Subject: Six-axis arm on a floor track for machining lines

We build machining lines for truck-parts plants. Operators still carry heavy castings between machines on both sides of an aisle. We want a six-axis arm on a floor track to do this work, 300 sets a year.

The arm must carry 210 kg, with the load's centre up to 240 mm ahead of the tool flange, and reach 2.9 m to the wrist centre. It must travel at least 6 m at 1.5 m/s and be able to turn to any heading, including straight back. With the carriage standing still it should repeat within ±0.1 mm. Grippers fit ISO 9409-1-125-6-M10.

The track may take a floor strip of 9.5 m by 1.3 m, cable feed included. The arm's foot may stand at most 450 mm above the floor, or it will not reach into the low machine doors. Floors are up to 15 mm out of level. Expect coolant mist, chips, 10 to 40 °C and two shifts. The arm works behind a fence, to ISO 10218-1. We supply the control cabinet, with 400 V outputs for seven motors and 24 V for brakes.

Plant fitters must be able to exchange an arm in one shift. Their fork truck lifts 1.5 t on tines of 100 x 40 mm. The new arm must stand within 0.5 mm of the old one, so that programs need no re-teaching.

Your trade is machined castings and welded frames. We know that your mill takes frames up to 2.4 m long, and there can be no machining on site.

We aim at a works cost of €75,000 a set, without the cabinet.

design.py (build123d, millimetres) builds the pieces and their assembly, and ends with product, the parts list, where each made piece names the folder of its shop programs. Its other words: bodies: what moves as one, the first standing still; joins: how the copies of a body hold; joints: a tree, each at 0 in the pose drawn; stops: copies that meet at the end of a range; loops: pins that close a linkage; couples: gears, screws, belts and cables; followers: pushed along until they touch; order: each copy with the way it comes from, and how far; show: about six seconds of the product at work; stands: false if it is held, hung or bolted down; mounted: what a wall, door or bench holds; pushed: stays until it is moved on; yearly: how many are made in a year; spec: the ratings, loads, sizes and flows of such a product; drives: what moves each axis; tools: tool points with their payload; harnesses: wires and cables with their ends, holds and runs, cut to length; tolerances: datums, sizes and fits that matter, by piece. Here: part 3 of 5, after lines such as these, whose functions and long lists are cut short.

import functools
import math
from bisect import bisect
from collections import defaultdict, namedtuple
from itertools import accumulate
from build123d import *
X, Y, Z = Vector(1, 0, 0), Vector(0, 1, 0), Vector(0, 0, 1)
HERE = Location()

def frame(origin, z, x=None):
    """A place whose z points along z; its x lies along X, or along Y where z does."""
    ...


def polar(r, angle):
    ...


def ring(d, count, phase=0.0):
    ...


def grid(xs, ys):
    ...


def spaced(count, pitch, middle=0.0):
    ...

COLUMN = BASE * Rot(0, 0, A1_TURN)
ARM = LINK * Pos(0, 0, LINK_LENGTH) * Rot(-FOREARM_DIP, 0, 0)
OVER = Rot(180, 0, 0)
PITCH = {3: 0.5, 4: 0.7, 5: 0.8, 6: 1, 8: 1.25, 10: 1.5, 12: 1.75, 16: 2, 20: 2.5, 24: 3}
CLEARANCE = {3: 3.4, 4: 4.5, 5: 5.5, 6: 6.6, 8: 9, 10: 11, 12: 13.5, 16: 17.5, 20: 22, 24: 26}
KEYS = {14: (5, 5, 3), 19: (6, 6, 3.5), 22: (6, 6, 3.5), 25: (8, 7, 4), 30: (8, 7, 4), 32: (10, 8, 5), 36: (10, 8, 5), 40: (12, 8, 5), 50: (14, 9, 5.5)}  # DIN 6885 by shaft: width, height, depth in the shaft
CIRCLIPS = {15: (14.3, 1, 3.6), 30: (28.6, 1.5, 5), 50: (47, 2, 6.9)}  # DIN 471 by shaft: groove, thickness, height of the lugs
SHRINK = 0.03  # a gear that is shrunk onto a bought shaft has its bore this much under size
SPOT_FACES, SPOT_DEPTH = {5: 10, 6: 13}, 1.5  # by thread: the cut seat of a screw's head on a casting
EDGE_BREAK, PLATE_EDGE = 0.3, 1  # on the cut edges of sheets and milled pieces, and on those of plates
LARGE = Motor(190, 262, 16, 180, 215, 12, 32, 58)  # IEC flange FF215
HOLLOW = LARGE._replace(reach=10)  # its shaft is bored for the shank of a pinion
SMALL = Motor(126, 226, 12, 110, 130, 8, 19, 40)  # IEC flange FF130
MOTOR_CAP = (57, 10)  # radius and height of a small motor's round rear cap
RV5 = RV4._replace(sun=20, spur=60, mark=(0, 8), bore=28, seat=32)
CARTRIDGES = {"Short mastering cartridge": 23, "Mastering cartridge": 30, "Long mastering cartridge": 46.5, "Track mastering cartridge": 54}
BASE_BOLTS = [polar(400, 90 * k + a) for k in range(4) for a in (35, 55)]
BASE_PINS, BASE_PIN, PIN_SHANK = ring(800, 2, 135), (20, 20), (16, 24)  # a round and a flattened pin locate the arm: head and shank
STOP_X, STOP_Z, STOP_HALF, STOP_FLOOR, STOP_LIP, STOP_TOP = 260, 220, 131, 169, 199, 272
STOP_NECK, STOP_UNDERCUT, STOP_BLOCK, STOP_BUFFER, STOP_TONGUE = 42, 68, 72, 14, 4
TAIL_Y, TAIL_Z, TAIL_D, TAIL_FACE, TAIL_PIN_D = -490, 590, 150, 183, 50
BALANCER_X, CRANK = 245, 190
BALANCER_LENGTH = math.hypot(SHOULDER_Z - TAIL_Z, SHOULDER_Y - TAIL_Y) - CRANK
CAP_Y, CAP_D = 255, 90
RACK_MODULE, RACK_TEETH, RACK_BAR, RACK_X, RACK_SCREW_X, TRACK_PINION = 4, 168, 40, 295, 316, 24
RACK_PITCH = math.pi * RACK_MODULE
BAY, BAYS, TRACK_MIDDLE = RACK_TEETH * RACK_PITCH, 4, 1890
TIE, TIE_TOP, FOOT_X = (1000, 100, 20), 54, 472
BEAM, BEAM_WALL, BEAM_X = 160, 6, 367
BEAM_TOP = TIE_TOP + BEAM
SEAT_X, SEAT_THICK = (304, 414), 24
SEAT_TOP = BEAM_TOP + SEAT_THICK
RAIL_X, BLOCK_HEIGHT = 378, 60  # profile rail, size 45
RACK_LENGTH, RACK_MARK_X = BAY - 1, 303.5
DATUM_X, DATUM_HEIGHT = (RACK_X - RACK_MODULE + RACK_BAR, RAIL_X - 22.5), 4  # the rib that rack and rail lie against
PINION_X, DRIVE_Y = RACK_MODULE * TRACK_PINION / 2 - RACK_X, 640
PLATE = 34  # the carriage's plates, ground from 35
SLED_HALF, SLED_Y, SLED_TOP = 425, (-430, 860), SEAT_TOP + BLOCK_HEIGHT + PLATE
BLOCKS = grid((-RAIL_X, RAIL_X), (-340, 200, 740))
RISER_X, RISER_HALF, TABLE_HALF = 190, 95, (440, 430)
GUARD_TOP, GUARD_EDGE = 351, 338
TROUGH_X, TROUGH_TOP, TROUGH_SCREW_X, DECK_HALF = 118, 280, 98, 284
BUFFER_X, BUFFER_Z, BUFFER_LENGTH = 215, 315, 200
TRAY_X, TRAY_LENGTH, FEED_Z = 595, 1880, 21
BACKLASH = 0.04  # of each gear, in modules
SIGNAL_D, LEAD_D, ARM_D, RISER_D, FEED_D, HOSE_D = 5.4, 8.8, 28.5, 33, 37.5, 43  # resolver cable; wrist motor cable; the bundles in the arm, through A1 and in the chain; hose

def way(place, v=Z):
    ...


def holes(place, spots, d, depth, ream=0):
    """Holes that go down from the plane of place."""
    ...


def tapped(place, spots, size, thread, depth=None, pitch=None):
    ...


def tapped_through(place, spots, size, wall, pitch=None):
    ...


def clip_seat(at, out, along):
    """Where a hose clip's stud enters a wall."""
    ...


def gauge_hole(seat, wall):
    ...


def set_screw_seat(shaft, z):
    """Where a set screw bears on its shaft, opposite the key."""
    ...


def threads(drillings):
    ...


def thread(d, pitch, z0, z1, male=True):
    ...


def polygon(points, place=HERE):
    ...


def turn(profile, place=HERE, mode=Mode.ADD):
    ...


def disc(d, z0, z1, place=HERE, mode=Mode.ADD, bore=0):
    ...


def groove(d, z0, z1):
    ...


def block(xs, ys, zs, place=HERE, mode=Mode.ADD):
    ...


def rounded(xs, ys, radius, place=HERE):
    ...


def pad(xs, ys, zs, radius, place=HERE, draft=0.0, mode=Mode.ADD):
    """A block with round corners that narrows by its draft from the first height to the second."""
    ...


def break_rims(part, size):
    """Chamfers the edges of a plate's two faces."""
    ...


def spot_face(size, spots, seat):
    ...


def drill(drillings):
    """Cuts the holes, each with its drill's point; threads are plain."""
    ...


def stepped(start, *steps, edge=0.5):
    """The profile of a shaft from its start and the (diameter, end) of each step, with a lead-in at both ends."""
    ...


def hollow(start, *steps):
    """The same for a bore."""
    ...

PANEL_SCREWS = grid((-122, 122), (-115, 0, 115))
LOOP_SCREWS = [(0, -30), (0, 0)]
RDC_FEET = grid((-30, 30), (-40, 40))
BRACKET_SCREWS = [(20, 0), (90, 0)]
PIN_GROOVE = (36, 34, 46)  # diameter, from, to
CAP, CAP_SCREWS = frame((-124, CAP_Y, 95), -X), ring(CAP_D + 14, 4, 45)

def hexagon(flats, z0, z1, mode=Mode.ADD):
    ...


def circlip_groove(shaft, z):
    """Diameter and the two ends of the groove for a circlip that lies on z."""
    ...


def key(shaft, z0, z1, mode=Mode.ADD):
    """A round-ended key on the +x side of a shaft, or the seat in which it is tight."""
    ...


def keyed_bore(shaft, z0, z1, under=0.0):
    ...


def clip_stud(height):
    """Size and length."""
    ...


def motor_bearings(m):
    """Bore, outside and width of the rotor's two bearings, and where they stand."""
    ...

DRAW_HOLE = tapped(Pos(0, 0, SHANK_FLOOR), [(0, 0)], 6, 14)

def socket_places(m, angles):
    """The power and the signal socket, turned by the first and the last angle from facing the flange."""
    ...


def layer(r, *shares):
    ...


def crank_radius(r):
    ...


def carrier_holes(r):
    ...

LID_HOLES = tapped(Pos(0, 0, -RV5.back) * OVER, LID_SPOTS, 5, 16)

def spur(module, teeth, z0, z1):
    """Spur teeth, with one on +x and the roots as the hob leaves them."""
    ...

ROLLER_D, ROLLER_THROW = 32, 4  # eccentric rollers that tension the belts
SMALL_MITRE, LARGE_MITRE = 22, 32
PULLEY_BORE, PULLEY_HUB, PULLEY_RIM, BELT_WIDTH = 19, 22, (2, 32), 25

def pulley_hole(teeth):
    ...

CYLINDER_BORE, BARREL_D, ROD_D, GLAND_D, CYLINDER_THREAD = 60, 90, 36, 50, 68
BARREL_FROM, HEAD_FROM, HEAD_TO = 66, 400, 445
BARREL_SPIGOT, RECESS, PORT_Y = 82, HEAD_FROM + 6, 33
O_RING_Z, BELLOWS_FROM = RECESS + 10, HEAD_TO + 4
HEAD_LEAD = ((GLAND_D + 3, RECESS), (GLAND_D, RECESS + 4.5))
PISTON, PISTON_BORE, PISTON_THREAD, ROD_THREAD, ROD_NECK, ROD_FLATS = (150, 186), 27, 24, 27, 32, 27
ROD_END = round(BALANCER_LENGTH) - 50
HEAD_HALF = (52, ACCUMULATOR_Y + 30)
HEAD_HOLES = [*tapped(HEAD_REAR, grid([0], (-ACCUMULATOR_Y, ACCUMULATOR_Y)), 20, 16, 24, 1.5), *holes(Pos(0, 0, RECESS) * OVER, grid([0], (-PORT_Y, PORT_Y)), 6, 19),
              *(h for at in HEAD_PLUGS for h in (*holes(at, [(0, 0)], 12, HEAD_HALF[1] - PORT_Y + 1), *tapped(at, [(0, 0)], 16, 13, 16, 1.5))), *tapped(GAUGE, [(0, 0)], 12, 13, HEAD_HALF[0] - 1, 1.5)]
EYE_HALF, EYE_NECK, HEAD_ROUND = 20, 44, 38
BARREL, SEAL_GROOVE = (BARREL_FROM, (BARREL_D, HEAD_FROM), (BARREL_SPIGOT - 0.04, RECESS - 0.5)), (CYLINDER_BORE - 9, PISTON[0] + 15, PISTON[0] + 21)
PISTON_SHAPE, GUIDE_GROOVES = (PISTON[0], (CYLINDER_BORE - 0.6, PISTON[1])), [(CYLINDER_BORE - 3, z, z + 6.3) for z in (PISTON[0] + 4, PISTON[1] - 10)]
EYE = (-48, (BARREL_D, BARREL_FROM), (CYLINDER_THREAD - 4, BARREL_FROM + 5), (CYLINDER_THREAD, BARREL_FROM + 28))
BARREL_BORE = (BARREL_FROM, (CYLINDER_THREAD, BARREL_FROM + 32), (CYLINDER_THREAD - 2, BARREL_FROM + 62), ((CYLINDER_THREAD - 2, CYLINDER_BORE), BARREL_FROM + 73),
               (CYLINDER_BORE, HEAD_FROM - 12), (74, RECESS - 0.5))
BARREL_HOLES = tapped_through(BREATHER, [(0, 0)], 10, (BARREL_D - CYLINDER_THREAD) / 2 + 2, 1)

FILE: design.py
ROD = (PISTON[0] - 26, (PISTON_THREAD, PISTON[0] - 2), (PISTON_THREAD - 3, PISTON[0] + 2), ((PISTON_THREAD, PISTON_BORE - 0.04), PISTON[0] + 7), (PISTON_BORE - 0.04, PISTON[1]),
       (ROD_D - 0.06, ROD_END - 67), ((ROD_D - 0.06, ROD_NECK), ROD_END - 60), (ROD_NECK, ROD_END - 36), (ROD_THREAD - 3, ROD_END - 32), (ROD_THREAD, ROD_END))
FLATS_SPAN, PISTON_GROOVE = (ROD_END - 59, ROD_END - 42), (PISTON_BORE + 4, PISTON[1] - 12, PISTON[1] - 8.6)
TAIL_PIN = (TAIL_FACE - 78, (TAIL_PIN_D + 0.08, TAIL_FACE), (62, BALANCER_X - 24), (48, BALANCER_X - 14), (40.01, BALANCER_X + 14))
CRANK_PIN_SHAPE = (-55, (39.97, 68))
PULLER_HOLE = tapped(Pos(0, 0, CRANK_PIN_SHAPE[1][1]), [(0, 0)], 12, 18)
PIN_HOLE = tapped(Pos(0, 0, BALANCER_X + 14), [(0, 0)], 12, 24)


def make_balancer_eye():
    with BuildPart() as p:
        turn(stepped(*EYE))
        for xs in ((-50, -EYE_HALF), (EYE_HALF, 50)):
            block(xs, (-50, 50), (-50, EYE_NECK), mode=Mode.SUBTRACT)
        disc(62, -25, 25, frame((0, 0, 0), X), Mode.SUBTRACT)
    return p.part


def make_balancer_barrel():
    with BuildPart() as p:
        turn(stepped(*BARREL))
        turn(hollow(*BARREL_BORE), mode=Mode.SUBTRACT)
        drill(BARREL_HOLES)
    return p.part


def make_balancer_head():
    with BuildPart() as p:
        pad((-HEAD_HALF[0], HEAD_HALF[0]), (-HEAD_HALF[1], HEAD_HALF[1]), (HEAD_FROM, HEAD_TO), HEAD_ROUND)
        disc(GLAND_D, HEAD_FROM, HEAD_TO, mode=Mode.SUBTRACT)
        disc(BARREL_SPIGOT, HEAD_FROM, RECESS, mode=Mode.SUBTRACT)
        turn([(0, RECESS), *((d / 2, z) for d, z in HEAD_LEAD), (0, HEAD_LEAD[1][1])], mode=Mode.SUBTRACT)
        for hole in HEAD_HOLES:
            drill([hole])
    return p.part


def make_piston():
    with BuildPart() as p:
        turn(stepped(*PISTON_SHAPE))
        turn(hollow(PISTON[0], (PISTON_BORE, PISTON[1])), mode=Mode.SUBTRACT)
        disc(*PISTON_GROOVE, mode=Mode.SUBTRACT)
        for sizes in (SEAL_GROOVE, *GUIDE_GROOVES):
            groove(*sizes)
    return p.part


def make_guide_ring():
    with BuildPart() as p:
        disc(CYLINDER_BORE - 0.06, 0, 6, bore=GUIDE_GROOVES[0][0])
        block((0, CYLINDER_BORE), (-1, 1), (0, 6), mode=Mode.SUBTRACT)
    return p.part


def make_rod_gland():
    """A slip fit, so that its bore keeps its size: the oil presses its collar against the head, an O-ring seals it and a circlip keeps it in."""
    with BuildPart() as p:
        turn(stepped(RECESS - 4, (GLAND_D + 8, RECESS), (GLAND_D - 0.04, BELLOWS_FROM + 10)))
        disc(ROD_D + 0.04, HEAD_FROM, BELLOWS_FROM + 10, mode=Mode.SUBTRACT)
        groove(GLAND_D - 4, *spaced(2, 3.4, O_RING_Z))
        groove(*circlip_groove(GLAND_D, HEAD_TO))
    return p.part


def make_piston_rod():
    with BuildPart() as p:
        turn(stepped(*ROD))
        for side in (HERE, Rot(0, 0, 180)):
            block((ROD_FLATS / 2, ROD_D), spaced(2, ROD_D), FLATS_SPAN, side, Mode.SUBTRACT)
    return p.part


def make_rod_eye():
    with BuildPart() as p:
        disc(88, -17, 17, frame((0, 0, BALANCER_LENGTH), X))
        disc(44, ROD_END - 36, ROD_END + 14)
        disc(ROD_THREAD, ROD_END - 36, ROD_END + 4, mode=Mode.SUBTRACT)
        disc(62, -25, 25, frame((0, 0, BALANCER_LENGTH), X), Mode.SUBTRACT)
    return p.part


def make_bellows():
    """Its cuff is stretched over the gland's nose."""
    with BuildPart() as p:
        folds = [(33 - 5 * (k % 2), BELLOWS_FROM + 6 * k) for k in range(12)]
        end, cuff = folds[-1][1], GLAND_D / 2 - 0.3
        turn([(cuff, BELLOWS_FROM), *folds, (ROD_D / 2 + 0.3, end), (ROD_D / 2 + 0.3, end - 4), (cuff, end - 4)])
    return p.part


def make_accumulator():
    """1.42 l outside, of which the shell takes 0.5."""
    with BuildPart() as p:
        disc(108, 12, 192)
        fillet(p.edges().filter_by(GeomType.CIRCLE), 44)
        hexagon(32, 0, 16)
        disc(20, -13, 0)
    return p.part


def make_pressure_gauge():
    with BuildPart() as p:
        disc(12, -10, 14)
        hexagon(14, 0, 6)
        disc(36, -11, 11, frame((0, 0, 24), X))
    return p.part


def make_tail_pin():
    with BuildPart() as p:
        turn(stepped(*TAIL_PIN))
        drill(PIN_HOLE)
    return p.part


def make_crank_pin():
    """A set screw in its groove keeps it; it is drawn out by the thread in its end."""
    with BuildPart() as p:
        turn(stepped(*CRANK_PIN_SHAPE))
        groove(*PIN_GROOVE)
        drill(PULLER_HOLE)
    return p.part


# ================================================================ Fittings of base and column

LOOP_SIZE = (48, 120, 100, 8)  # cut length, and the tube's width, height and wall
LOOP_HOLES = [*holes(Pos(0, 0, LOOP_SIZE[2]), LOOP_SCREWS, 20, 10), *holes(Rot(0, 180, 0), LOOP_SCREWS, CLEARANCE[12], 10)]
MOTOR_INLET, DATA_INLET = (0, -25), (0, 60)
INLET_SCREWS, INLET_CUT_OUT = grid(spaced(2, 130), spaced(2, 32)), (112, 36)  # heavy-duty housing, size 24B
RDC_HALF, RDC_HEIGHT, RDC_FLOOR = (82, 92), 68, 5
LID_SCREWS, LID_GAP = grid((-73, 73), (-83, 83)), 1.6
BOARD_HALF, BOARD_X, BOARD_Z = (50, 76), 16, RDC_FLOOR + 12
BOARD_SCREWS = grid((-20, 44), (-70, 70))
GLAND_YS = spaced(7, 21)
GLANDS = [frame((-RDC_HALF[0], y, BOARD_Z + 4), -X) for y in GLAND_YS]
RDC_HOLES = [*holes(OVER, RDC_FEET, CLEARANCE[6], RDC_FLOOR + 1), *tapped(Pos(0, 0, RDC_HEIGHT), LID_SCREWS, 4, 11),
             *tapped_through(Pos(BOARD_X, 0) * OVER, BOARD_SCREWS, 3, RDC_FLOOR), *(h for at in GLANDS for h in tapped_through(at, [(0, 0)], 12, 5, 1.5))]


def make_fork_loop():
    length, width, height, wall = LOOP_SIZE
    with BuildPart() as p:
        with BuildSketch(Plane.YZ):
            with Locations((0, height / 2)):
                RectangleRounded(width, height, 2 * wall)
                RectangleRounded(width - 2 * wall, height - 2 * wall, wall, mode=Mode.SUBTRACT)
        extrude(amount=length / 2, both=True)
        drill(LOOP_HOLES)
    return p.part


PANEL_HOLES = tapped_through(Pos(*MOTOR_INLET, 4), INLET_SCREWS, 4, 4)


def panel_flat():
    with BuildSketch(mode=Mode.PRIVATE) as s:
        RectangleRounded(268, 262, 12)
        with Locations(*PANEL_SCREWS):
            Circle(CLEARANCE[6] / 2, mode=Mode.SUBTRACT)
        with Locations(MOTOR_INLET):
            RectangleRounded(*INLET_CUT_OUT, 3, mode=Mode.SUBTRACT)
        with Locations(DATA_INLET):
            Circle(10.2, mode=Mode.SUBTRACT)
    return s.sketch.face()


def make_connector_panel():
    with BuildPart() as p:
        extrude(panel_flat(), 4, dir=Z)
        drill(PANEL_HOLES)
    return p.part


def make_motor_inlet():
    with BuildPart() as p:
        pad((-70, 70), (-22.5, 22.5), (0, 4), 4)
        pad((-55.5, 55.5), (-17, 17), (-8, 24), 4)
        drill(holes(Pos(0, 0, 4), INLET_SCREWS, CLEARANCE[4], 4))
    return p.part


def make_round_inlet(d):
    with BuildPart() as p:
        disc(d, -16, 20)
        hexagon(d + 6, 0, 5)
    return p.part

def make_inlet_nut(d):
    with BuildPart() as p:
        hexagon(d + 6, -9, -4)
        disc(d, -9, -4, mode=Mode.SUBTRACT)
    return p.part


STOP_PLAY, STOP_BORE, STOP_ROD_D, STOP_WAIST = 0.4, 25, 24, 18
# Foot, block and tooth of the slider: width, length, from, to
SLIDER = [(STOP_UNDERCUT - 2, 2 * STOP_HALF - 2, STOP_FLOOR, STOP_LIP - STOP_PLAY), (STOP_NECK - STOP_PLAY, STOP_BLOCK, STOP_LIP - STOP_PLAY, STOP_Z + 22),
          (STOP_NECK - STOP_PLAY, 40, STOP_Z + 22, STOP_TOP)]
SLIDER_ROUND, SLIDER_HOLE = 4, holes(frame((0, STOP_BLOCK / 2, STOP_Z), Y), [(0, 0)], STOP_BORE, STOP_BLOCK + 1)
ANCHOR = (70, 40, 26)
ANCHOR_HOLE = holes(Pos(0, 0, ANCHOR[2]), [(0, 0)], STOP_BORE, ANCHOR[2] + STOP_TONGUE + 1)
STOP_ROD = [(STOP_WAIST / 2, 148), (STOP_ROD_D / 2, 155), (STOP_ROD_D / 2, 182), (STOP_ROD_D / 2 - 1, 183)]  # radius, from its middle


def make_stop_slider():
    with BuildPart() as p:
        for width, length, *zs in SLIDER:
            pad(spaced(2, width), spaced(2, length), zs, SLIDER_ROUND)
        drill(SLIDER_HOLE)
    return p.part


def make_stop_anchor():
    """Bridges an end of the slot, in which its tongue lies."""
    with BuildPart() as p:
        Box(*ANCHOR, align=(Align.CENTER, Align.CENTER, Align.MIN))
        Box(STOP_NECK - STOP_PLAY, ANCHOR[1], STOP_TONGUE, align=(Align.CENTER, Align.CENTER, Align.MAX))
        drill(ANCHOR_HOLE)
    return p.part


def make_stop_rod():
    half = [*STOP_ROD, (0, STOP_ROD[-1][1])]
    with BuildPart() as p:
        turn([*((r, -z) for r, z in half[::-1]), *half])
    return p.part


def converter_box_blank():
    with BuildPart() as p:
        pad(*((-half, half) for half in RDC_HALF), (RDC_HEIGHT, 0), 10, draft=1)
    return p.part


def converter_box_core():
    with BuildPart() as p:
        pad(*((5 - half, half - 5) for half in RDC_HALF), (RDC_HEIGHT, RDC_FLOOR), 6, draft=1)
        for corner in grid(*((-half, half) for half in RDC_HALF)):
            pad((-16, 16), (-16, 16), (0, RDC_HEIGHT), 7, Pos(*corner), 1, Mode.SUBTRACT)
        for spot in RDC_FEET:
            turn([(0, 0), (11, 0), (9, SPOT_DEPTH), (0, SPOT_DEPTH)], Pos(*spot, RDC_FLOOR), Mode.SUBTRACT)
    return p.part


def make_converter_box():
    with BuildPart() as p:
        add(converter_box_blank())
        add(converter_box_core(), mode=Mode.SUBTRACT)
        spot_face(6, RDC_FEET, RDC_FLOOR)
        drill(RDC_HOLES)
    return p.part


def make_converter_lid():
    with BuildPart() as p:
        pad((-RDC_HALF[0], RDC_HALF[0]), (-RDC_HALF[1], RDC_HALF[1]), (0, 3), 10)
        drill(holes(Pos(0, 0, 3), LID_SCREWS, CLEARANCE[4], 3))
    return p.part


def make_lid_gasket():
    """Drawn at its free thickness of 2."""
    with BuildPart() as p:
        with BuildSketch(Plane.XY.offset(LID_GAP / 2)):
            RectangleRounded(2 * RDC_HALF[0], 2 * RDC_HALF[1], 10)
            Rectangle(2 * RDC_HALF[0] - 10, 2 * RDC_HALF[1] - 32, mode=Mode.SUBTRACT)
            Rectangle(2 * RDC_HALF[0] - 32, 2 * RDC_HALF[1] - 10, mode=Mode.SUBTRACT)
            with Locations(*LID_SCREWS):
                Circle(CLEARANCE[4] / 2, mode=Mode.SUBTRACT)
        extrude(amount=1, both=True)
    return p.part


def make_converter_board():
    with BuildPart() as p:
        block((-BOARD_HALF[0], BOARD_HALF[0]), (-BOARD_HALF[1], BOARD_HALF[1]), (0, 1.6))
        drill(holes(Pos(0, 0, 1.6), BOARD_SCREWS, 3.2, 1.6))
    return p.part


def make_board_spacer():
    with BuildPart() as p:
        hexagon(5.5, 0, BOARD_Z - RDC_FLOOR)
        disc(3, -RDC_FLOOR, 0)
        disc(3, 5, BOARD_Z, mode=Mode.SUBTRACT)
    return p.part


def make_cable_gland():
    with BuildPart() as p:
        turn([(0, -7), (6, -7), (6, 0), (7, 0), (7, 15), (5, 19), (0, 19)])
        hexagon(15, 0, 4)
        hexagon(15, 7, 13)
        disc(SIGNAL_D + 0.1, -7, 19, mode=Mode.SUBTRACT)
    return p.part


A6_INLETS = {25: (-22, 0), 20: (17, 19)}  # thread and place of the power and the signal socket


def socket_cover_flat():
    with BuildSketch(mode=Mode.PRIVATE) as s:
        Circle(CAP_D / 2 + 14)
        for d, spot in A6_INLETS.items():
            with Locations(spot):
                Circle(d / 2 + 0.2, mode=Mode.SUBTRACT)
        with Locations(*CAP_SCREWS):
            Circle(CLEARANCE[5] / 2, mode=Mode.SUBTRACT)
    return s.sketch.face()


def make_socket_cover():
    """Shuts the forearm's hand hole, and carries the sockets at which the A6 motor's own leads end"""
    with BuildPart() as p:
        extrude(socket_cover_flat(), 4, dir=Z)
    return p.part


BRACKET_THICK, BRACKET_CLAMPS = 12, [(-30, 0), (352, -120)]
BRACKET_HOLES = tapped_through(Pos(0, 0, BRACKET_THICK), BRACKET_CLAMPS, 8, BRACKET_THICK)


def bracket_flat():
    with BuildSketch(mode=Mode.PRIVATE) as s:
        Polygon((-52, -18), (262, -18), (334, -90), (334, -142), (370, -142), (370, -75), (277, 18), (-52, 18), align=None)
        fillet(s.vertices(), 14)
        with Locations(*BRACKET_SCREWS):
            Circle(CLEARANCE[8] / 2, mode=Mode.SUBTRACT)
    return s.sketch.face()


def make_hose_bracket():
    with BuildPart() as p:
        extrude(bracket_flat(), BRACKET_THICK, dir=Z)
        drill(BRACKET_HOLES)
    return p.part


# ================================================================ Track


def make_beam():
    with BuildPart() as p:
        with BuildSketch(Plane.XZ):
            RectangleRounded(BEAM, BEAM, 2 * BEAM_WALL)
            RectangleRounded(BEAM - 2 * BEAM_WALL, BEAM - 2 * BEAM_WALL, BEAM_WALL, mode=Mode.SUBTRACT)
        extrude(amount=BEAM_LENGTH / 2, both=True)
        drill(BEAM_HOLES)
    return p.part


FLANGE_THICK, FLANGE_X, FLANGE_EAR = 17, (228, BEAM_X + BEAM / 2, 488), 164  # the ear stands out under the rail guard
FLANGE_BOLTS, FLANGE_DOWEL = [*grid([255], (90, 185)), *grid([470], (80, 142))], (255, 138)  # on both sides of the rail
FLANGE_HOLES = [*holes(Pos(0, 0, FLANGE_THICK), FLANGE_BOLTS, CLEARANCE[12], FLANGE_THICK + 1), *holes(Pos(0, 0, FLANGE_THICK), [FLANGE_DOWEL], 7.8, FLANGE_THICK + 2, ream=8)]
BEAM_LENGTH, GUARD_YS = BAY - 2 * FLANGE_THICK, spaced(3, 900)
GUARD_SCREW_Z = BEAM_TOP - 28
BEAM_CLIP = clip_seat((-50, BAY / 2 - 100, -BEAM / 2), -Z, -X)
BEAM_HOLES = [*tapped_through(frame((BEAM / 2, 0, GUARD_SCREW_Z - BEAM_TOP + BEAM / 2), X), grid(GUARD_YS, [0]), 6, BEAM_WALL),
              *tapped_through(BEAM_CLIP, [(0, 0)], 8, BEAM_WALL)]
CHAIN_SCREWS = grid((-75, 75), [-38])
TIE_HOLES = [*tapped_through(HERE, grid((-FOOT_X, FOOT_X), [0]), 20, TIE[2]), *tapped(HERE, grid((-TROUGH_SCREW_X, TROUGH_SCREW_X), [0]), 6, 11), *tapped_through(HERE, CHAIN_SCREWS, 8, TIE[2])]
RAIL_YS, RACK_YS, DECK_YS = spaced(20, 105), spaced(9, 250), spaced(4, BAY / 4)
SEAT_YS, SEAT_ENDS = sorted(y - math.copysign(BAY / 2, y) for y in RAIL_YS), spaced(2, BAY - 6)
SEAT_HOLES = [*tapped_through(HERE, grid([RAIL_X], SEAT_YS), 12, SEAT_THICK), *tapped_through(HERE, grid([RACK_SCREW_X], RACK_YS), 12, SEAT_THICK)]


def flange_flat():
    (inner, outer, ear), foot = FLANGE_X, TIE_TOP + 4
    with BuildSketch(mode=Mode.PRIVATE) as s:
        Polygon((inner, foot), (ear, foot), (ear, FLANGE_EAR), (outer, FLANGE_EAR), (outer, BEAM_TOP), (inner, BEAM_TOP), align=None)
        fillet([v for v in s.vertices() if (v.X, v.Y) != (outer, FLANGE_EAR)], 12)
    return s.sketch.face()


def make_beam_flange():
    with BuildPart() as p:
        extrude(flange_flat(), FLANGE_THICK, dir=Z)
        drill(FLANGE_HOLES)
    return p.part


def make_cross_tie():
    with BuildPart() as p:
        Box(*TIE, align=(Align.CENTER, Align.CENTER, Align.MAX))
        drill(TIE_HOLES)
    return p.part


def make_levelling_foot():
    with BuildPart() as p:
        pad((-40, 40), (-40, 110), (0, 20), 20)
        turn([(0, 20), (28, 20), (14, 26), (10, 26), (10, 104), (0, 104)])
        disc(18, 0, 20, Pos(0, 85), Mode.SUBTRACT)
    return p.part


def make_rail_seat():
    with BuildPart() as p:
        block(SEAT_X, SEAT_ENDS, (-SEAT_THICK, 0))
        block(DATUM_X, SEAT_ENDS, (0, DATUM_HEIGHT))
        drill(SEAT_HOLES)
    return p.part


def rail_section(play=0.0):
    half = [(22.5, -1), (22.5, 12), (17, 17), (17, 22), (22.5, 27), (22.5, 33), (18, 38)]
    half = [(x + play, max(z, 0) + play * (z == 38)) for x, z in half]
    return polygon([*half, *((-x, z) for x, z in half[::-1])], Rot(90, 0, 0))


def make_guide_rail(start):
    with BuildPart() as p:
        extrude(Pos(0, start) * rail_section(), BAY / 2 - start, dir=Y)
        for y in RAIL_YS[bisect(RAIL_YS, start):]:
            turn([(0, 0), (7, 0), (7, 21), (10, 21), (10, 38), (0, 38)], Pos(0, y), Mode.SUBTRACT)
    return p.part


BLOCK_HALF, BLOCK_SCREWS = 43, grid((-30, 30), (-30, 30))
BLOCK_HOLES = tapped(Pos(0, 0, BLOCK_HEIGHT), BLOCK_SCREWS, 10, 18, 18.5)


def make_guide_block():
    with BuildPart() as p:
        block((-BLOCK_HALF, BLOCK_HALF), (-50, 50), (9.5, BLOCK_HEIGHT))
        block((-41, 41), (-70, 70), (10.5, BLOCK_HEIGHT - 2))
        extrude(rail_section(0.05), 80, both=True, mode=Mode.SUBTRACT)
        drill(BLOCK_HOLES)
    return p.part


def make_rack():
    """Its pitch line is the y axis, and its teeth point along x; straight teeth"""
    pitch, lean = math.pi * RACK_MODULE, math.tan(math.radians(20))
    half = pitch / 4 + BACKLASH * RACK_MODULE / 2
    gap = [(RACK_MODULE, half + RACK_MODULE * lean), (-1.25 * RACK_MODULE, half - 1.25 * RACK_MODULE * lean)]
    with BuildPart() as p:
        block((RACK_MODULE - RACK_BAR, RACK_MODULE), (-RACK_LENGTH / 2, RACK_LENGTH / 2), (0, RACK_BAR))
        with BuildSketch():
            with GridLocations(0, pitch, 1, RACK_TEETH + 1):
                Polygon(*gap, *((x, -y) for x, y in gap[::-1]), align=None)
        extrude(amount=RACK_BAR, dir=Z, mode=Mode.SUBTRACT)
        drill(RACK_HOLES)
    return p.part


RACK_TOP = Pos(0, 0, RACK_BAR)
RACK_HOLES = [*holes(RACK_TOP, grid([RACK_X - RACK_SCREW_X], RACK_YS), CLEARANCE[12], RACK_BAR + 1),
              *holes(RACK_TOP, [(RACK_X - RACK_MARK_X, 125)], 5, 1)]  # the last is the dimple for the carriage's mastering cartridge


def folded(corners, thickness, length):
    """A folded section along y, from the corners (x, z) of its mid-line; the inner radius is one thickness, and the cut edges are broken."""
    with BuildSketch(Plane.XZ, mode=Mode.PRIVATE) as s:
        with BuildLine():
            FilletPolyline(*corners, radius=1.5 * thickness)
        trace(line_width=thickness)
    part = extrude(s.sketch, length / 2, both=True)
    rims = part.edges().group_by(Axis.Y)
    hems = [edge for x, z in (corners[0], corners[-1]) for edge in part.edges().sort_by_distance((x, 0, z))[:2]]
    chamfer([edge for edge in rims[0] + rims[-1] if not math.isclose(edge.length, thickness, abs_tol=0.01)] + hems, EDGE_BREAK)


GUARD = [(BEAM_X + BEAM / 2 + 1, GUARD_SCREW_Z - 16), (BEAM_X + BEAM / 2 + 1, GUARD_TOP - 1), (GUARD_EDGE, GUARD_TOP - 1)]
TROUGH = [(TROUGH_SCREW_X - 12, TIE_TOP + 3), (TROUGH_X, TIE_TOP + 3), (TROUGH_X, TROUGH_TOP - 1), (TROUGH_X + 20, TROUGH_TOP - 1)]
TRAY, TRAY_YS = [(-65, 60), (-65, 1), (65, 1), (65, 60)], spaced(3, 800)
TRAY_STUD_YS, TRAY_STUD_Z = spaced(2, TRAY_LENGTH - 260), 35
TRAY_STUDS = [frame((TRAY[0][0] - 1, y, TRAY_STUD_Z), -X) for y in TRAY_STUD_YS]
# Behind its fixed end the chain's upper run glides on two ledges, between their upstands; its free span is then 1800 at most
GLIDE_BAR = [(40, 232), (TROUGH_X - 1, 232), (TROUGH_X - 1, 270), (70, 270), (70, 245), (40, 245)]
GLIDE_LENGTH, GLIDE_RAMP, GLIDE_SCREW_Z, GLIDE_YS = 2500, 45, 258, spaced(5, BAY / 4)
GLIDE_FACE = frame((TROUGH_X - 1, 0, GLIDE_SCREW_Z), X)
GLIDE_HOLES = tapped(GLIDE_FACE, grid(GLIDE_YS, [0]), 6, 21)


def make_glide_bar():
    with BuildPart() as p:
        extrude(polygon(GLIDE_BAR, Rot(90, 0, 0)), GLIDE_LENGTH / 2, both=True)
        for end in (HERE, Rot(0, 0, 180)):
            block((-150, 150), (0, 100), (-10, 100), end * Pos(0, GLIDE_LENGTH / 2, GLIDE_BAR[0][1]) * Rot(GLIDE_RAMP, 0, 0), Mode.SUBTRACT)
        drill(GLIDE_HOLES)
    return p.part


def make_rail_guard():
    with BuildPart() as p:
        folded(GUARD, 2, BAY - 1)
        drill(holes(frame((GUARD[0][0] + 1, 0, GUARD_SCREW_Z), X), grid(GUARD_YS, [0]), 7, 2))
    return p.part


def make_trough_wall():
    with BuildPart() as p:
        folded(TROUGH, 2, BAY - 1)
        drill([*holes(Pos(0, 0, TIE_TOP + 4), grid([TROUGH_SCREW_X], DECK_YS), 7, 2), *holes(GLIDE_FACE * Pos(0, 0, 2), grid(DECK_YS, [0]), 7, 2)])
    return p.part


def make_cable_tray():
    with BuildPart() as p:
        folded(TRAY, 2, TRAY_LENGTH)
        drill([*holes(Pos(0, 0, 2), grid([0], TRAY_YS), 9, 2), *(h for at in TRAY_STUDS for h in holes(at, [(0, 0)], 8.4, 2))])
    return p.part


DECK_NOTCH = (58, 38)  # each corner clears a beam flange and its bolts
DECK_HOLES = holes(Pos(0, 0, 2), grid((-TROUGH_SCREW_X, TROUGH_SCREW_X), DECK_YS), 7, 2)


def make_deck_sheet():
    with BuildPart() as p:
        block((-DECK_HALF, DECK_HALF), (0.5 - BAY / 2, BAY / 2 - 0.5), (0, 2))
        with Locations(*grid((-DECK_HALF, DECK_HALF), (-BAY / 2, BAY / 2))):
            Box(2 * DECK_NOTCH[0], 2 * DECK_NOTCH[1], 6, mode=Mode.SUBTRACT)
        break_rims(p, EDGE_BREAK)
        drill(DECK_HOLES)
    return p.part


def make_feed_deck_sheet():
    """The deck of the bay in which the cables come up into the trough"""
    with BuildPart() as p:
        add(make_deck_sheet())
        pad((-70, 70), (-1035, -845), (0, 2), 30, mode=Mode.SUBTRACT)
        chamfer(p.edges(Select.LAST).filter_by(Plane.XY), EDGE_BREAK)
        drill(holes(Pos(0, DECK_YS[0], 2), CHAIN_SCREWS, CLEARANCE[8], 2))
    return p.part


END_PLATE, END_THICK = ((-BEAM_X - BEAM / 2, BEAM_X + BEAM / 2), (TIE_TOP - 10, GUARD_TOP + 12)), 20
BED_EARTH = Pos(400, 90, END_THICK)
JOINT_SCREWS, END_SCREWS = ([(side * x, z) for side in (-1, 1) for x, z in spots] for spots in (FLANGE_BOLTS, FLANGE_BOLTS[:2]))
END_HOLES = [*tapped_through(BED_EARTH, [(0, 0)], 8, END_THICK), *tapped_through(Pos(0, 0, END_THICK), grid((-BUFFER_X, BUFFER_X), [BUFFER_Z]), 12, END_THICK),
             *holes(Pos(0, 0, END_THICK), END_SCREWS, CLEARANCE[12], END_THICK + 1)]


def make_end_plate():
    with BuildPart() as p:
        pad(*END_PLATE, (0, END_THICK), 12)
        break_rims(p, PLATE_EDGE)
        drill(END_HOLES)
    return p.part


# ================================================================ Carriage

RISER_SCREWS = grid((-25, 55), spaced(3, 280))
RISERS = [Pos(RISER_X, 0, 0), Rot(0, 0, 180) * Pos(RISER_X, 0, 0)]
GEARBOX = frame((PINION_X, DRIVE_Y, SLED_TOP), -Z, -X)
GEARBOX_LENGTH, GEARBOX_SPIGOT, GEARBOX_SHAFT, GEARBOX_SCREWS = 150, 130, 96, ring(165, 4, 45)
CHAIN_START, CHAIN_END = Pos(0, TRACK_MIDDLE + BAY / 8, TIE_TOP + 2), Pos(0, 820, SLED_TOP - PLATE) * Rot(0, 180, 0)
CHAIN_LINKS, CHAIN_PITCH, CHAIN_HALF = 64, 64, (64, 26)
SLED_CLIP, TABLE_CLIP = Pos(170, 540, SLED_TOP) * Rot(0, 0, -120), Pos(410, 390) * Rot(0, 0, -125)
TABLE_EARTH = Pos(415, 250)
GEARBOX_SLOT = 1  # the gearbox slides so far toward the rack, and a set screw in the jack block sets the backlash
JACK, JACK_SIZE, JACK_SCREWS = Pos(PINION_X + 81, DRIVE_Y, SLED_TOP), (16, 50, 16), grid([0], spaced(2, 30))
JACK_HOLES = [*holes(Pos(0, 0, JACK_SIZE[2]), JACK_SCREWS, CLEARANCE[8], JACK_SIZE[2] + 1), *tapped_through(frame((JACK_SIZE[0] / 2, 0, 8), X), [(0, 0)], 10, JACK_SIZE[0])]
SLED_GAUGE = Pos(-RACK_MARK_X, 480, SLED_TOP)
SLED_EARTH = frame((305, SLED_Y[0], SLED_TOP - PLATE / 2), -Y)
# The lubricator feeds a felt pinion through its axle; this runs in the track pinion, which carries the grease into the rack's gaps
FELT_TEETH, FELT_ANGLE, FELT_SPAN = 30, -75, spaced(2, RACK_BAR - 4, SEAT_TOP + RACK_BAR / 2 - SLED_TOP)
LUBRICATOR = Pos(PINION_X, DRIVE_Y, SLED_TOP) * Pos(*polar(RACK_MODULE * (TRACK_PINION + FELT_TEETH) / 2, FELT_ANGLE))
# Each block on the rack's side is pushed against two dowels; those of the other side find their place on their rail before they are tightened
BLOCK_DOWELS = [(x + BLOCK_HALF + 4, y + along) for x, y in BLOCKS if x < 0 for along in (-35, 35)]
RISER_DOWEL, LONG_DOWEL, RISER_SINK = (-60, 340), (16, 100), (26, 17)  # a dowel through each riser and both plates, and the screws' counterbores
# The two plates and their risers are screwed together, reamed through as one for these dowels, and then stay together as a numbered set
SLED_WINDOW = (-40, 120), (560, 770), 40


def pin_holes(top, spots, d, play=0.0):
    """Reamed through a plate of the carriage."""
    return holes(top, spots, d - 0.2, PLATE + 2, ream=d + play)


SLED_HOLES = [*(h for spot in BLOCKS for h in holes(Pos(*spot, SLED_TOP), BLOCK_SCREWS, CLEARANCE[10], PLATE + 1)),
              *(h for at in RISERS for h in (*tapped_through(at * Pos(0, 0, SLED_TOP), RISER_SCREWS, 16, PLATE), *pin_holes(at * Pos(0, 0, SLED_TOP), [RISER_DOWEL], LONG_DOWEL[0]))),
              *pin_holes(Pos(0, 0, SLED_TOP), BLOCK_DOWELS, 8), *tapped(SLED_EARTH, [(0, 0)], 8, 17),
              *tapped(GEARBOX * OVER, GEARBOX_SCREWS, 10, 20), *tapped(CHAIN_END, CHAIN_SCREWS, 8, 17), *tapped(SLED_CLIP, [(0, 0)], 12, 18),
              *tapped(JACK, JACK_SCREWS, 8, 17), *gauge_hole(SLED_GAUGE, PLATE), *tapped_through(LUBRICATOR, [(0, 0)], 12, PLATE)]
RISER_HOLES = [*holes(Pos(0, 0, PLATE), RISER_SCREWS, CLEARANCE[16], PLATE + 1), *pin_holes(Pos(0, 0, PLATE), [RISER_DOWEL], LONG_DOWEL[0], 0.03)]
TABLE_SCREWS = [h for at in RISERS for h in holes(at, RISER_SCREWS, CLEARANCE[16], PLATE + 1)]
TABLE_HOLES = [*tapped_through(HERE, BASE_BOLTS, 24, PLATE), *tapped(TABLE_CLIP, [(0, 0)], 12, 18), *tapped(TABLE_EARTH, [(0, 0)], 8, 17), *TABLE_SCREWS,
               *pin_holes(HERE, BASE_PINS, PIN_SHANK[0]), *(h for at in RISERS for h in pin_holes(at, [RISER_DOWEL], LONG_DOWEL[0], 0.03))]
GEARBOX_HOLES = tapped(Pos(0, 0, -GEARBOX_LENGTH) * OVER, ring(LARGE.circle, 4, 45), 12, 23, 24)


def gearbox_slot(under=0):
    with BuildSketch(mode=Mode.PRIVATE) as s:
        SlotCenterToCenter(GEARBOX_SLOT, GEARBOX_SPIGOT - under)
    return Pos(PINION_X, DRIVE_Y, SLED_TOP) * s.sketch.face()


def make_carriage_plate():
    with BuildPart() as p:
        pad((-SLED_HALF, SLED_HALF), SLED_Y, (SLED_TOP - PLATE, SLED_TOP), 15)
        extrude(rounded(*SLED_WINDOW, Pos(0, 0, SLED_TOP)), PLATE, dir=-Z, mode=Mode.SUBTRACT)
        extrude(gearbox_slot(), PLATE, dir=-Z, mode=Mode.SUBTRACT)
        break_rims(p, PLATE_EDGE)
        drill(SLED_HOLES)
    return p.part


def make_jack_block():
    with BuildPart() as p:
        Box(*JACK_SIZE, align=(Align.CENTER, Align.CENTER, Align.MIN))
        drill(JACK_HOLES)
    return p.part


def make_lubricator():
    with BuildPart() as p:
        turn([(0, -10), (6, -10), (6, 0), (10, 0), (10, 6), (34, 22), (34, 88), (30, 92), (0, 92)])
        disc(5, -10, 10, mode=Mode.SUBTRACT)
    return p.part


def make_felt_axle():
    low, high = FELT_SPAN
    with BuildPart() as p:
        turn(stepped(low - 2, (40, low - 0.1), (11.9, high + 0.1), (40, high + 2), (12, 14 - PLATE)))
        hexagon(17, high + 2, -PLATE)
        disc(5, (low + high) / 2 - 3, 0, mode=Mode.SUBTRACT)
        disc(4, -10, 10, frame((0, 0, (low + high) / 2), X), Mode.SUBTRACT)
    return p.part


def make_felt_pinion():
    with BuildPart() as p:
        spur(RACK_MODULE, FELT_TEETH, *FELT_SPAN)
        disc(12, *FELT_SPAN, mode=Mode.SUBTRACT)
    return p.part


def make_pin(d, length):
    """ISO 2338"""
    with BuildPart() as p:
        turn(stepped(0, (d, length), edge=d / 10))
    return p.part


def make_locating_pin():
    """Its shank is pressed in up to the head."""
    (d, height), (shank, length) = BASE_PIN, PIN_SHANK
    with BuildPart() as p:
        turn(stepped(-length, (shank + 0.03, 0), (d, height - 6), ((d, d - 3), height)))
    return p.part


def make_diamond_pin():
    """Its head touches the hole along y only."""
    d, height = BASE_PIN
    with BuildPart() as p:
        add(make_locating_pin())
        for angle in (30, 150, 210, 330):
            block((0.35 * d, d), (-d, d), (0, height), Rot(0, 0, angle), Mode.SUBTRACT)
    return p.part


def make_riser():
    with BuildPart() as p:
        pad((-RISER_HALF, RISER_HALF), (-TABLE_HALF[1], TABLE_HALF[1]), (0, PLATE), 10)
        break_rims(p, PLATE_EDGE)
        drill(RISER_HOLES)
    return p.part


def make_adapter_plate():
    with BuildPart() as p:
        pad((-TABLE_HALF[0], TABLE_HALF[0]), (-TABLE_HALF[1], TABLE_HALF[1]), (-PLATE, 0), 15)
        break_rims(p, PLATE_EDGE)
        drill(TABLE_HOLES)
        for hole in TABLE_SCREWS:
            disc(RISER_SINK[0], -RISER_SINK[1], 0, Pos(hole.at), Mode.SUBTRACT)
    return p.part


def make_energy_chain():
    (width, height), (_, shift, rise) = CHAIN_HALF, CHAIN_END.position - CHAIN_START.position
    rise -= 2 * height
    bend = (CHAIN_LINKS * CHAIN_PITCH - math.pi * rise / 2 + shift) / 2
    a, b, c, d = ((0, y, height + z) for y, z in ((0, 0), (bend, 0), (bend, rise), (shift, rise)))
    path = Wire([Edge.make_line(a, b), Edge.make_three_point_arc(b, (0, bend + rise / 2, height + rise / 2), c), Edge.make_line(c, d)])
    pivots = [path.position_at(k / CHAIN_LINKS) for k in range(CHAIN_LINKS + 1)]
    links = []
    for k, (start, end) in enumerate(zip(pivots, pivots[1:])):
        outer = width - 3 * (k % 2)
        with BuildPart(mode=Mode.PRIVATE) as link:
            with BuildSketch(Plane.XY.offset(-outer), Plane.XY.offset(outer - 8)):
                SlotCenterToCenter((end - start).length, 2 * height - 1 - 2 * (k % 2))
            extrude(amount=8)
            with Locations((0, 4.5 - height), (0, height - 4.5)):
                Box(20, 5, 2 * outer - 8)
        links.append(frame((start + end) / 2, X, end - start) * link.part)
    with BuildPart() as p:
        add(links)
    return p.part


def make_chain_bracket():
    """An end bracket of the energy chain, with the cables' strain relief."""
    width, height = CHAIN_HALF
    with BuildPart() as p:
        block((-83, 83), (-48, -28), (0, 3))
        block((-26, 26), (-48, -28), (0, 2 * height - 2))
        for side in (-1, 1):
            block(sorted((side * (width + 0.1), side * (width + 3))), (-48, 12), (0, height + 12))
        disc(FEED_D, -50, 0, frame((0, 0, height), Y), Mode.SUBTRACT)
        drill(holes(Pos(0, 0, 3), CHAIN_SCREWS, CLEARANCE[8], 3))
    return p.part


def make_gearbox_case():
    with BuildPart() as p:
        pad((-71, 71), (-71, 71), (-15, 0), 12)
        disc(140, 28 - GEARBOX_LENGTH, -15)
        pad((-95, 95), (-95, 95), (-GEARBOX_LENGTH, 28 - GEARBOX_LENGTH), 16)
        disc(GEARBOX_SPIGOT - 0.04, 0, 12)
        turn(hollow(-GEARBOX_LENGTH, (LARGE.spigot, 4 - GEARBOX_LENGTH), (56.1, -80), (112.1, -20), (50.1, 12)), mode=Mode.SUBTRACT)
        drill([*holes(HERE, GEARBOX_SCREWS, CLEARANCE[10], 15), *GEARBOX_HOLES])
    return p.part


def make_gearbox_output():
    with BuildPart() as p:
        turn(stepped(-79.9, (112, -20.1), (50, GEARBOX_SHAFT - 42), (40.02, GEARBOX_SHAFT)))
        key(40, GEARBOX_SHAFT - 39, GEARBOX_SHAFT - 3)
    return p.part


def make_gearbox_input():
    with BuildPart() as p:
        disc(56, 6, GEARBOX_LENGTH - 80.5)
        keyed_bore(LARGE.shaft, 6, LARGE.reach + 2)
    return p.part


def make_track_pinion():
    with BuildPart() as p:
        spur(RACK_MODULE, TRACK_PINION, 0, RACK_BAR)
        keyed_bore(40, 0, RACK_BAR, SHRINK)
    return p.part


# ================================================================ Pieces, and where their copies stand

# Socket screws are grade 12.9, and all threads are locked with anaerobic compound, which also seals those that end in oil or in the converter box.
# The flanges of reducers, sleeves and motors are sealed with liquid gasket. All gears of the arm run in oil, and the motors have shaft seals; only the two belts run dry
PIECES, PLACES, BODIES = {}, defaultdict(list), defaultdict(list, frame=[])
ORANGE, GREY, BLACK = "#e8501e paint", "#dedcda paint", "#2a2c30 paint"
IRON, LIGHT, MILD, SHAFT_STEEL, GEAR_STEEL = "ductile iron", "aluminium A356", "mild steel S235", "steel C45", "case-hardening steel 16MnCr5"
TOUGH, WELDABLE, BAR_ALLOY, STAINLESS = "alloy steel 42CrMo4", "structural steel S355", "aluminium 6061-T6", "stainless steel 304"


def enter(name, entry, body, places):
    """Adds copies of a piece to a body, and gives their names."""
    PIECES.setdefault(name, {k: v for k, v in entry.items() if v})
    names = [f"{name}-{len(PLACES[name]) + k + 1}" for k in range(len(places))]
    PLACES[name] += places
    BODIES[body] += names
    return names


def made(name, material, finish, body, places, drillings=(), cut=()):
    return enter(name, {"folder": name.lower().replace(" ", "_"), "material": material, "finish": finish, "threads": [*threads(drillings), *cut]}, body, places)


def bought(name, what, finish, body, places, **more):
    return enter(name, {"bought": what, "finish": finish, **more}, body, places)


def placed(name, piece):
    return [at * piece for at in PLACES[name]]


def place_of(copy):
    name, _, k = copy.rpartition("-")
    return PLACES[name][int(k) - 1]


def put(copies, direction, travel):
    return {"put": copies, "from": direction, "travel": travel}


def along_own(copies, travel, sign=1):
    """Steps for copies that come along their own z."""
    ways = defaultdict(list)
    for copy in copies:
        ways[tuple(round(sign * v, 6) + 0.0 for v in way(place_of(copy)))].append(copy)
    return [put(names, w, travel) for w, names in ways.items()]


def screws(d, length, body, seats, spots):
    """Socket screws whose heads bear on these planes, as steps of the order."""
    places = [seat * Pos(*spot) for seat in (seats if isinstance(seats, list) else [seats]) for spot in spots]
    return along_own(bought(f"Screw M{d}x{length}", f"ISO4762 M{d}x{length}", "blackened steel", body, places), length + 5)


def singly(steps):
    return [{**step, "put": [copy]} for step in steps for copy in step["put"]]


def led(copies, place, *moves):
    """A step with several moves, in the axes of place."""
    return {"put": copies, "path": [way(place, move) for move in moves]}


def group(name, steps, direction, travel, **more):
    return [{"group": name, "steps": steps}, {**put(["@" + name], direction, travel), **more}]


def first(copies):
    return {"put": copies}


JOINS = []


def join(how, copies, others):
    JOINS.extend([a, b, how] for a, b in zip(copies, others * len(copies)))


def motor(m, fixed, turning, at, shaft, *sockets):
    """One servo motor: housing, rotor, stator, brake, resolver, two bearings, and the power and signal sockets."""
    size, rating, g = {LARGE: ("Large", "5.5 kW, 30 N m at standstill", 1), HOLLOW: ("Arm", "5.5 kW, shaft bored for a shank pinion, 30 N m at standstill", 1),
                       SMALL: ("Small", "2.5 kW, 11 N m at standstill", 0.38)}[m]
    what = f"AC servo motor 400 V {rating}, 4700 rpm, with 24 V brake, resolver and winding sensor"
    part = lambda name, finish, body, places, grams, material="steel", **more: bought(f"{size} motor {name}", what, finish, body, places, grams=round(grams * g), material=material, **more)
    return [*part("housing", BLACK, fixed, [at], 6000, "aluminium"), *part("rotor", "steel", turning, [shaft], 5500, threads=threads(DRAW_HOLE if m is HOLLOW else [])),
            *part("stator", "copper", fixed, [at], 9500),
            *part("brake", "blackened steel", fixed, [at], 3200), *part("resolver", "zinc steel", fixed, [at], 250),
            *part("bearing", "steel", fixed, [at * Pos(0, 0, z) for z in motor_bearings(m)[1]], 290),
            *(part("plug", "zinc steel", fixed, [at_height(at * OVER, m.length + MOTOR_CAP[1])], 40) if m is SMALL else []),
            *part("socket", BLACK, fixed, [at * s for s in socket_places(m, sockets)], 120, "zinc")]


def reducer(r, name, what, kg, case_body, carrier_body, at, turned=0):
    """One reducer without its input gear: case, carrier, main bearings, seal, cranks and discs."""
    part = lambda piece, finish, body, places, share, material="steel", **more: bought(f"{name} {piece}", what, finish, body, places, grams=round(1000 * kg * share), material=material, **more)
    (b, c, d), out = layer(r, 0.35, 0.64, 0.8), at * Rot(0, 0, turned)
    return [*part("case", ORANGE, case_body, [at], 0.34, threads=threads(LID_HOLES) if r is RV5 else None),
            *part("carrier", "steel", carrier_body, [out], 0.4, threads=threads(carrier_holes(r))),
            *part("main bearing", "chrome", case_body, [at * Pos(0, 0, z) for z in (b - d + c + 0.1, c)], 0.03),
            *part("lip seal", "black rubber", case_body, [at], 0.002, "rubber FKM"),
            *part("crank", "steel", carrier_body, [out * Pos(*spot) for spot in ring(2 * crank_radius(r), 3)], 0.012),
            *part("first disc", "blackened steel", carrier_body, [out], 0.08), *part("second disc", "blackened steel", carrier_body, [out], 0.08)]


def bearings(what, fixed, turning, places, housing, shaft, **more):
    """Rolling bearings, each as its two rings, pressed into their housing and onto their shaft; where one of these is not given, that ring is a slip fit."""
    name = "Bearing " + what.split()[1]
    outer, inner = bought(f"{name} outer ring", what, "steel", fixed, places, **more), bought(f"{name} inner ring", what, "steel", turning, places, **more)
    join("press", outer, housing)
    join("press", inner, shaft)
    return [list(pair) for pair in zip(outer, inner)]


def keys(body, at, seats, shaft):
    steps = []
    for d, start, length in seats:
        size = "{}x{}x{}".format(*KEYS[d][:2], length)
        copy = bought(f"Key {size}", f"parallel key DIN 6885 A {size}", "steel", body, [at * Pos(d / 2 - KEYS[d][2], 0, start)], material=SHAFT_STEEL)
        join("press", copy, shaft)
        steps.append(put(copy, way(at, X), 10))
    return steps


def pressed(copies, on):
    """Hubs go onto the shafts of motors and gearboxes warm, without force"""
    join("press", copies, on)
    return copies


def pulley(body, at, shaft, teeth, flanged=False):
    """A keyed pulley, and the set screw that comes in it."""
    name, what = f"{'Flanged pulley' if flanged else 'Pulley'} {teeth}", "toothed pulley 5MGT-25, keyed, with set screw"
    wheel = bought(name, what, "steel", body, [at], material="steel", threads=threads(pulley_hole(teeth)))
    return pressed(wheel, shaft) + bought("Pulley screw", what, "blackened steel", body, [at * set_screw_seat(PULLEY_BORE, PULLEY_HUB / 2)], material="steel", threads=thread(5, 0.8, 0, 6))


def wrist_belt(name, belt, at):
    return bought(name, f"toothed belt {belt.length}-5MGT-{BELT_WIDTH}, GT3", "black rubber", "fork", [at], material="rubber CR")


def lip_seal(shaft, seat, body, at, housing):
    return pressed(bought(f"Lip seal {shaft}", f"radial lip seal {shaft} x {seat} x 7", "black rubber", body, [at], material="rubber FKM"), housing)


def circlip(shaft, body, at):
    return bought(f"Circlip {shaft}", f"circlip DIN 471 {shaft} x {CIRCLIPS[shaft][1]}", "blackened steel", body, [at], material="spring steel", flexible=True)


def dowels(body, places, holder):
    return pressed(bought("Dowel", "ISO2338 8x24", "steel", body, [at_height(at, -12) for at in places]), holder)


def nuts(d, places):
    return along_own(bought(f"Nut M{d}", f"ISO4032 M{d}", "zinc steel", "frame", places), 20)


def fine_nuts(body, places):
    return along_own(bought("Nut M24x2", "ISO4032 M24x2", "blackened steel", body, places), 35)


def earth_stud(body, *places):
    return bought("Earth stud", "earth stud M8 with nuts", "brass", body, list(places), material="brass", threads=thread(8, 1.25, 0, -12))


def round_inlet(d, body, at):
    """A bulkhead socket, and its nut."""
    name, size, grams = {20: ("Data inlet", "M17", 60), 25: ("Power inlet", "M23", 110)}[d]
    return (bought(name, f"{size} bulkhead connector with nut", "nickel", body, [at], material="brass", grams=grams, threads=thread(d, 1.5, 0, -16)),
            bought(f"{name} nut", f"lock nut M{d}x1.5", "nickel", body, [at], material="brass", threads=thread(d, 1.5, -4, -9, False)))


def set_screw(d, length, body, places):
    return bought(f"Set screw M{d}x{length}", f"set screw ISO 4029 M{d}x{length}", "blackened steel", body, places, material="steel", threads=thread(d, PITCH[d], 0, length))


def set_screws(body, at, locks):
    return along_own(set_screw(5, 5, body, [at * set_screw_seat(*lock) for lock in locks]), 12)


def tensioner(at):
    what = f"eccentric tension roller {ROLLER_D} x 32"
    return bought("Roller hub", what, "blackened steel", "fork", [at], material="steel") + bought("Tension roller", what, "steel", "fork", [at], material="steel")


def mitre_gear(size, body, at, shaft):
    module, teeth, bore = {"Small": (2, SMALL_MITRE, 14), "Large": (2.5, LARGE_MITRE, 22), "Tube": (2.5, LARGE_MITRE, 36)}[size]
    what = f"hardened and ground Zerol mitre gear, module {module}, {teeth} teeth, bore {bore}"
    return pressed(bought(f"{size} mitre", what, "steel", body, [at], material="steel"), shaft)


def cartridges(name, body, *places):
    return along_own(bought(name, f"mastering cartridge M12 with cap, pin {CARTRIDGES[name]} long", "zinc steel", body, list(places), grams=50, material="steel", threads=thread(12, 1.75, 0, -9)), CARTRIDGES[name] + 5)

def plugs(body, places, name="Taper plug", what="taper plug DIN 906 M16x1.5", size=(16, 1.5)):
    return along_own(bought(name, what, "zinc steel", body, places, material="steel", threads=thread(*size, 0, -10)), 15)


CLIPS = {"Short hose clip": (HOSE_D, 34), "Hose clip": (HOSE_D, 52), "Long hose clip": (HOSE_D, 130), "Riser clip": (RISER_D, 130), "Feed clip": (FEED_D, 70),
         "Floor clip": (FEED_D, 31), "Inlet clip": (RISER_D, 50), "Long cable clip": (ARM_D, 130), "Cable clip": (ARM_D, 28), "Lead clip": (LEAD_D, 48)}  # bore, height


def clips(name, body, places, kind="two-piece"):
    d, height = CLIPS[name]
    size, length = clip_stud(height)
    return bought(name, f"rubber-lined {kind} pipe clip {d} on an M{size} stud, {height} high", "zinc steel", body, places, material="steel", threads=thread(size, PITCH[size], 0, -length))


def at_height(place, z):
    return place * Pos(0, 0, z)


RIGHT, AHEAD = way(COLUMN, X), way(ARM, Y)
HALF_TURN = Rot(0, 0, 180)

# ---------------------------------------------------------------- Track

BAY_YS = spaced(BAYS, BAY, TRACK_MIDDLE)
TIE_YS = [bay + y for bay in BAY_YS for y in DECK_YS]
TRACK_ENDS = spaced(2, BAYS * BAY, TRACK_MIDDLE)
SIDES = [Pos(0, y) * side for y in BAY_YS for side in (HERE, HALF_TURN)]
RACKS = [Pos(-RACK_X, y, SEAT_TOP) for y in BAY_YS]
ENDS = [frame((0, TRACK_ENDS[0], 0), -Y), frame((0, TRACK_ENDS[1], 0), Y, -X)]
TRAVEL = (TRACK_ENDS[0] + BUFFER_LENGTH - SLED_Y[0], TRACK_ENDS[1] - BUFFER_LENGTH - SLED_Y[1])

ties = made("Cross tie", MILD, GREY, "frame", [Pos(0, y, TIE_TOP) for y in TIE_YS], TIE_HOLES)
beams = made("Beam", MILD, GREY, "frame", [at * Pos(BEAM_X, 0, BEAM_TOP - BEAM / 2) for at in SIDES], BEAM_HOLES)
seats = made("Rail seat", MILD, GREY, "frame", [at_height(at, SEAT_TOP) for at in SIDES], SEAT_HOLES)


def bed_module(k):
    """One weldment, in MAG fillet welds; all but the first are dowelled and bolted to the one before."""
    sides, pair, own_ties = SIDES[2 * k:][:2], beams[2 * k:][:2], ties[4 * k:][:4]
    near, far = (made("Beam flange", MILD, GREY, "frame", [Pos(0, y) * at * frame((0, FLANGE_THICK / 2, 0), -Y) for at in sides]) for y in spaced(2, BAY - FLANGE_THICK))
    for side, beam in enumerate(pair):
        join("weld", [*own_ties, seats[2 * k + side], near[side], far[side]], [beam])
    steps = [first(own_ties), put(pair, Z, 200), put(near, -Y, 30), put(far, Y, 30), put(seats[2 * k:][:2], Z, 50)]
    if not k:
        return steps
    joint = frame((0, BAY_YS[k] - BAY / 2, 0), -Y)
    pins = dowels("frame", [joint * Pos(side * FLANGE_DOWEL[0], FLANGE_DOWEL[1]) for side in (1, -1)], near)
    return [*group(f"module {k + 1}", [*steps, put(pins, -Y, 20)], Y, 30), *flange_bolts([joint], FLANGE_THICK, JOINT_SCREWS)]


def flange_bolts(joints, thick, spots):
    return [*screws(12, 55, "frame", [at_height(at, thick) for at in joints], spots), *nuts(12, [at * Pos(*spot, -FLANGE_THICK) * OVER for at in joints for spot in spots])]


FEET = [Pos(x, y) for x, y in grid((-FOOT_X, FOOT_X), TIE_YS)]
feet = bought("Levelling foot", "levelling foot M20 with anchor plate", "zinc steel", "frame", FEET, material="steel", threads=thread(20, 2.5, 26, 104))
GUIDE = "profile rail guide size 45, blocks with wipers and long-term lubrication units"
rails = bought("Guide rail", GUIDE, "steel", "frame", [Pos(x, y, SEAT_TOP) for y, x in grid(spaced(BAYS - 1, BAY, TRACK_MIDDLE), (RAIL_X, -RAIL_X))], material="steel", grams=22000)
end_rails = bought("End rail", GUIDE, "steel", "frame", [at * Pos(x, -BAY / 2, SEAT_TOP) for at, x in grid((SIDES[0], SIDES[-1]), (RAIL_X, -RAIL_X))], material="steel", grams=11000)
racks = made("Rack", SHAFT_STEEL, "steel", "frame", RACKS)
decks = [*made("Deck sheet", MILD, GREY, "frame", [Pos(0, BAY_YS[k], TIE_TOP) for k in (0, 1, 3)]), *made("Feed deck sheet", MILD, GREY, "frame", [Pos(0, BAY_YS[2], TIE_TOP)])]
trays = made("Cable tray", MILD, GREY, "frame", [Pos(TRAY_X, TRACK_ENDS[0] + (k + 0.5) * (TRAY_LENGTH + 2)) for k in range(2)])
floor_clip = clips("Floor clip", "frame", [place_of(beams[2]) * BEAM_CLIP])
tray_studs = earth_stud("frame", *(place_of(tray) * at for tray, at in grid(trays, TRAY_STUDS)[:3]))
GLIDE_BARS = [Pos(0, TIE_YS[6]) * side for side in (HERE, HALF_TURN)]
ORDER = [*(step for k in range(BAYS) for step in bed_module(k)), put(feet + floor_clip, -Z, 110),
         put(bought("Lock nut", "ISO4032 M20", "blackened steel", "frame", [at_height(at, TIE_TOP) for at in FEET]), Z, 60),
         put(decks, Z, 250), put(made("Trough wall", MILD, GREY, "frame", SIDES), Z, 250),
         *screws(6, 12, "frame", [at_height(at, TIE_TOP + 4) for at in SIDES], grid([TROUGH_SCREW_X], DECK_YS)),
         put(rails[2:4], Z, 50), put(rails[:2] + rails[4:], Z, 50), put(end_rails, Z, 50),
         *screws(12, 40, "frame", [at_height(at, SEAT_TOP + 21) for at in SIDES], grid([RAIL_X], SEAT_YS)),
         put(racks, Z, 50), *screws(12, 60, "frame", [at_height(at, SEAT_TOP + RACK_BAR) for at in SIDES[1::2]], grid([RACK_SCREW_X], RACK_YS)),
         *group("near tray", [first(trays[:1]), *along_own(tray_studs[:2], 15), *nuts(8, [at_height(place_of(stud) * OVER, 2) for stud in tray_studs[:2]])], Z, 80),
         *group("far tray", [first(trays[1:]), *along_own(tray_studs[2:], 15), *nuts(8, [at_height(place_of(tray_studs[2]) * OVER, 2)])], Z, 80)]

# ---------------------------------------------------------------- Carriage

PLANETARY = "planetary gearbox size 142, 10:1"
TRACK_MOTOR = at_height(GEARBOX, -GEARBOX_LENGTH) * HALF_TURN
TRACK_SHAFT = GEARBOX * Rot(0, 0, (RACKS[1].position.Y - DRIVE_Y) % RACK_PITCH / RACK_PITCH * 360 / TRACK_PINION)
sled = made("Carriage plate", MILD, GREY, "carriage", [HERE], SLED_HOLES)
blocks = bought("Guide block", GUIDE, "steel", "carriage", [Pos(*spot, SEAT_TOP) for spot in BLOCKS], material="steel", grams=2700, threads=threads(BLOCK_HOLES))
gearbox = [*bought("Gearbox case", PLANETARY, BLACK, "carriage", [GEARBOX], material="steel", grams=11000, threads=threads(GEARBOX_HOLES)),
           *bought("Gearbox output", PLANETARY, "steel", "track pinion", [TRACK_SHAFT], material="steel", grams=4500),
           *bought("Gearbox input", PLANETARY, "steel", "track rotor", [TRACK_MOTOR], material="steel", grams=800)]
track_pinion = pressed(made("Track pinion", GEAR_STEEL, "steel", "track pinion", [at_height(TRACK_SHAFT, GEARBOX_SHAFT - 42)]), gearbox[1:2])
track_motor = motor(LARGE, "carriage", "track rotor", TRACK_MOTOR, TRACK_MOTOR, -90)
join("press", gearbox[2:], track_motor[1:2])  # the gearbox has a clamping hub
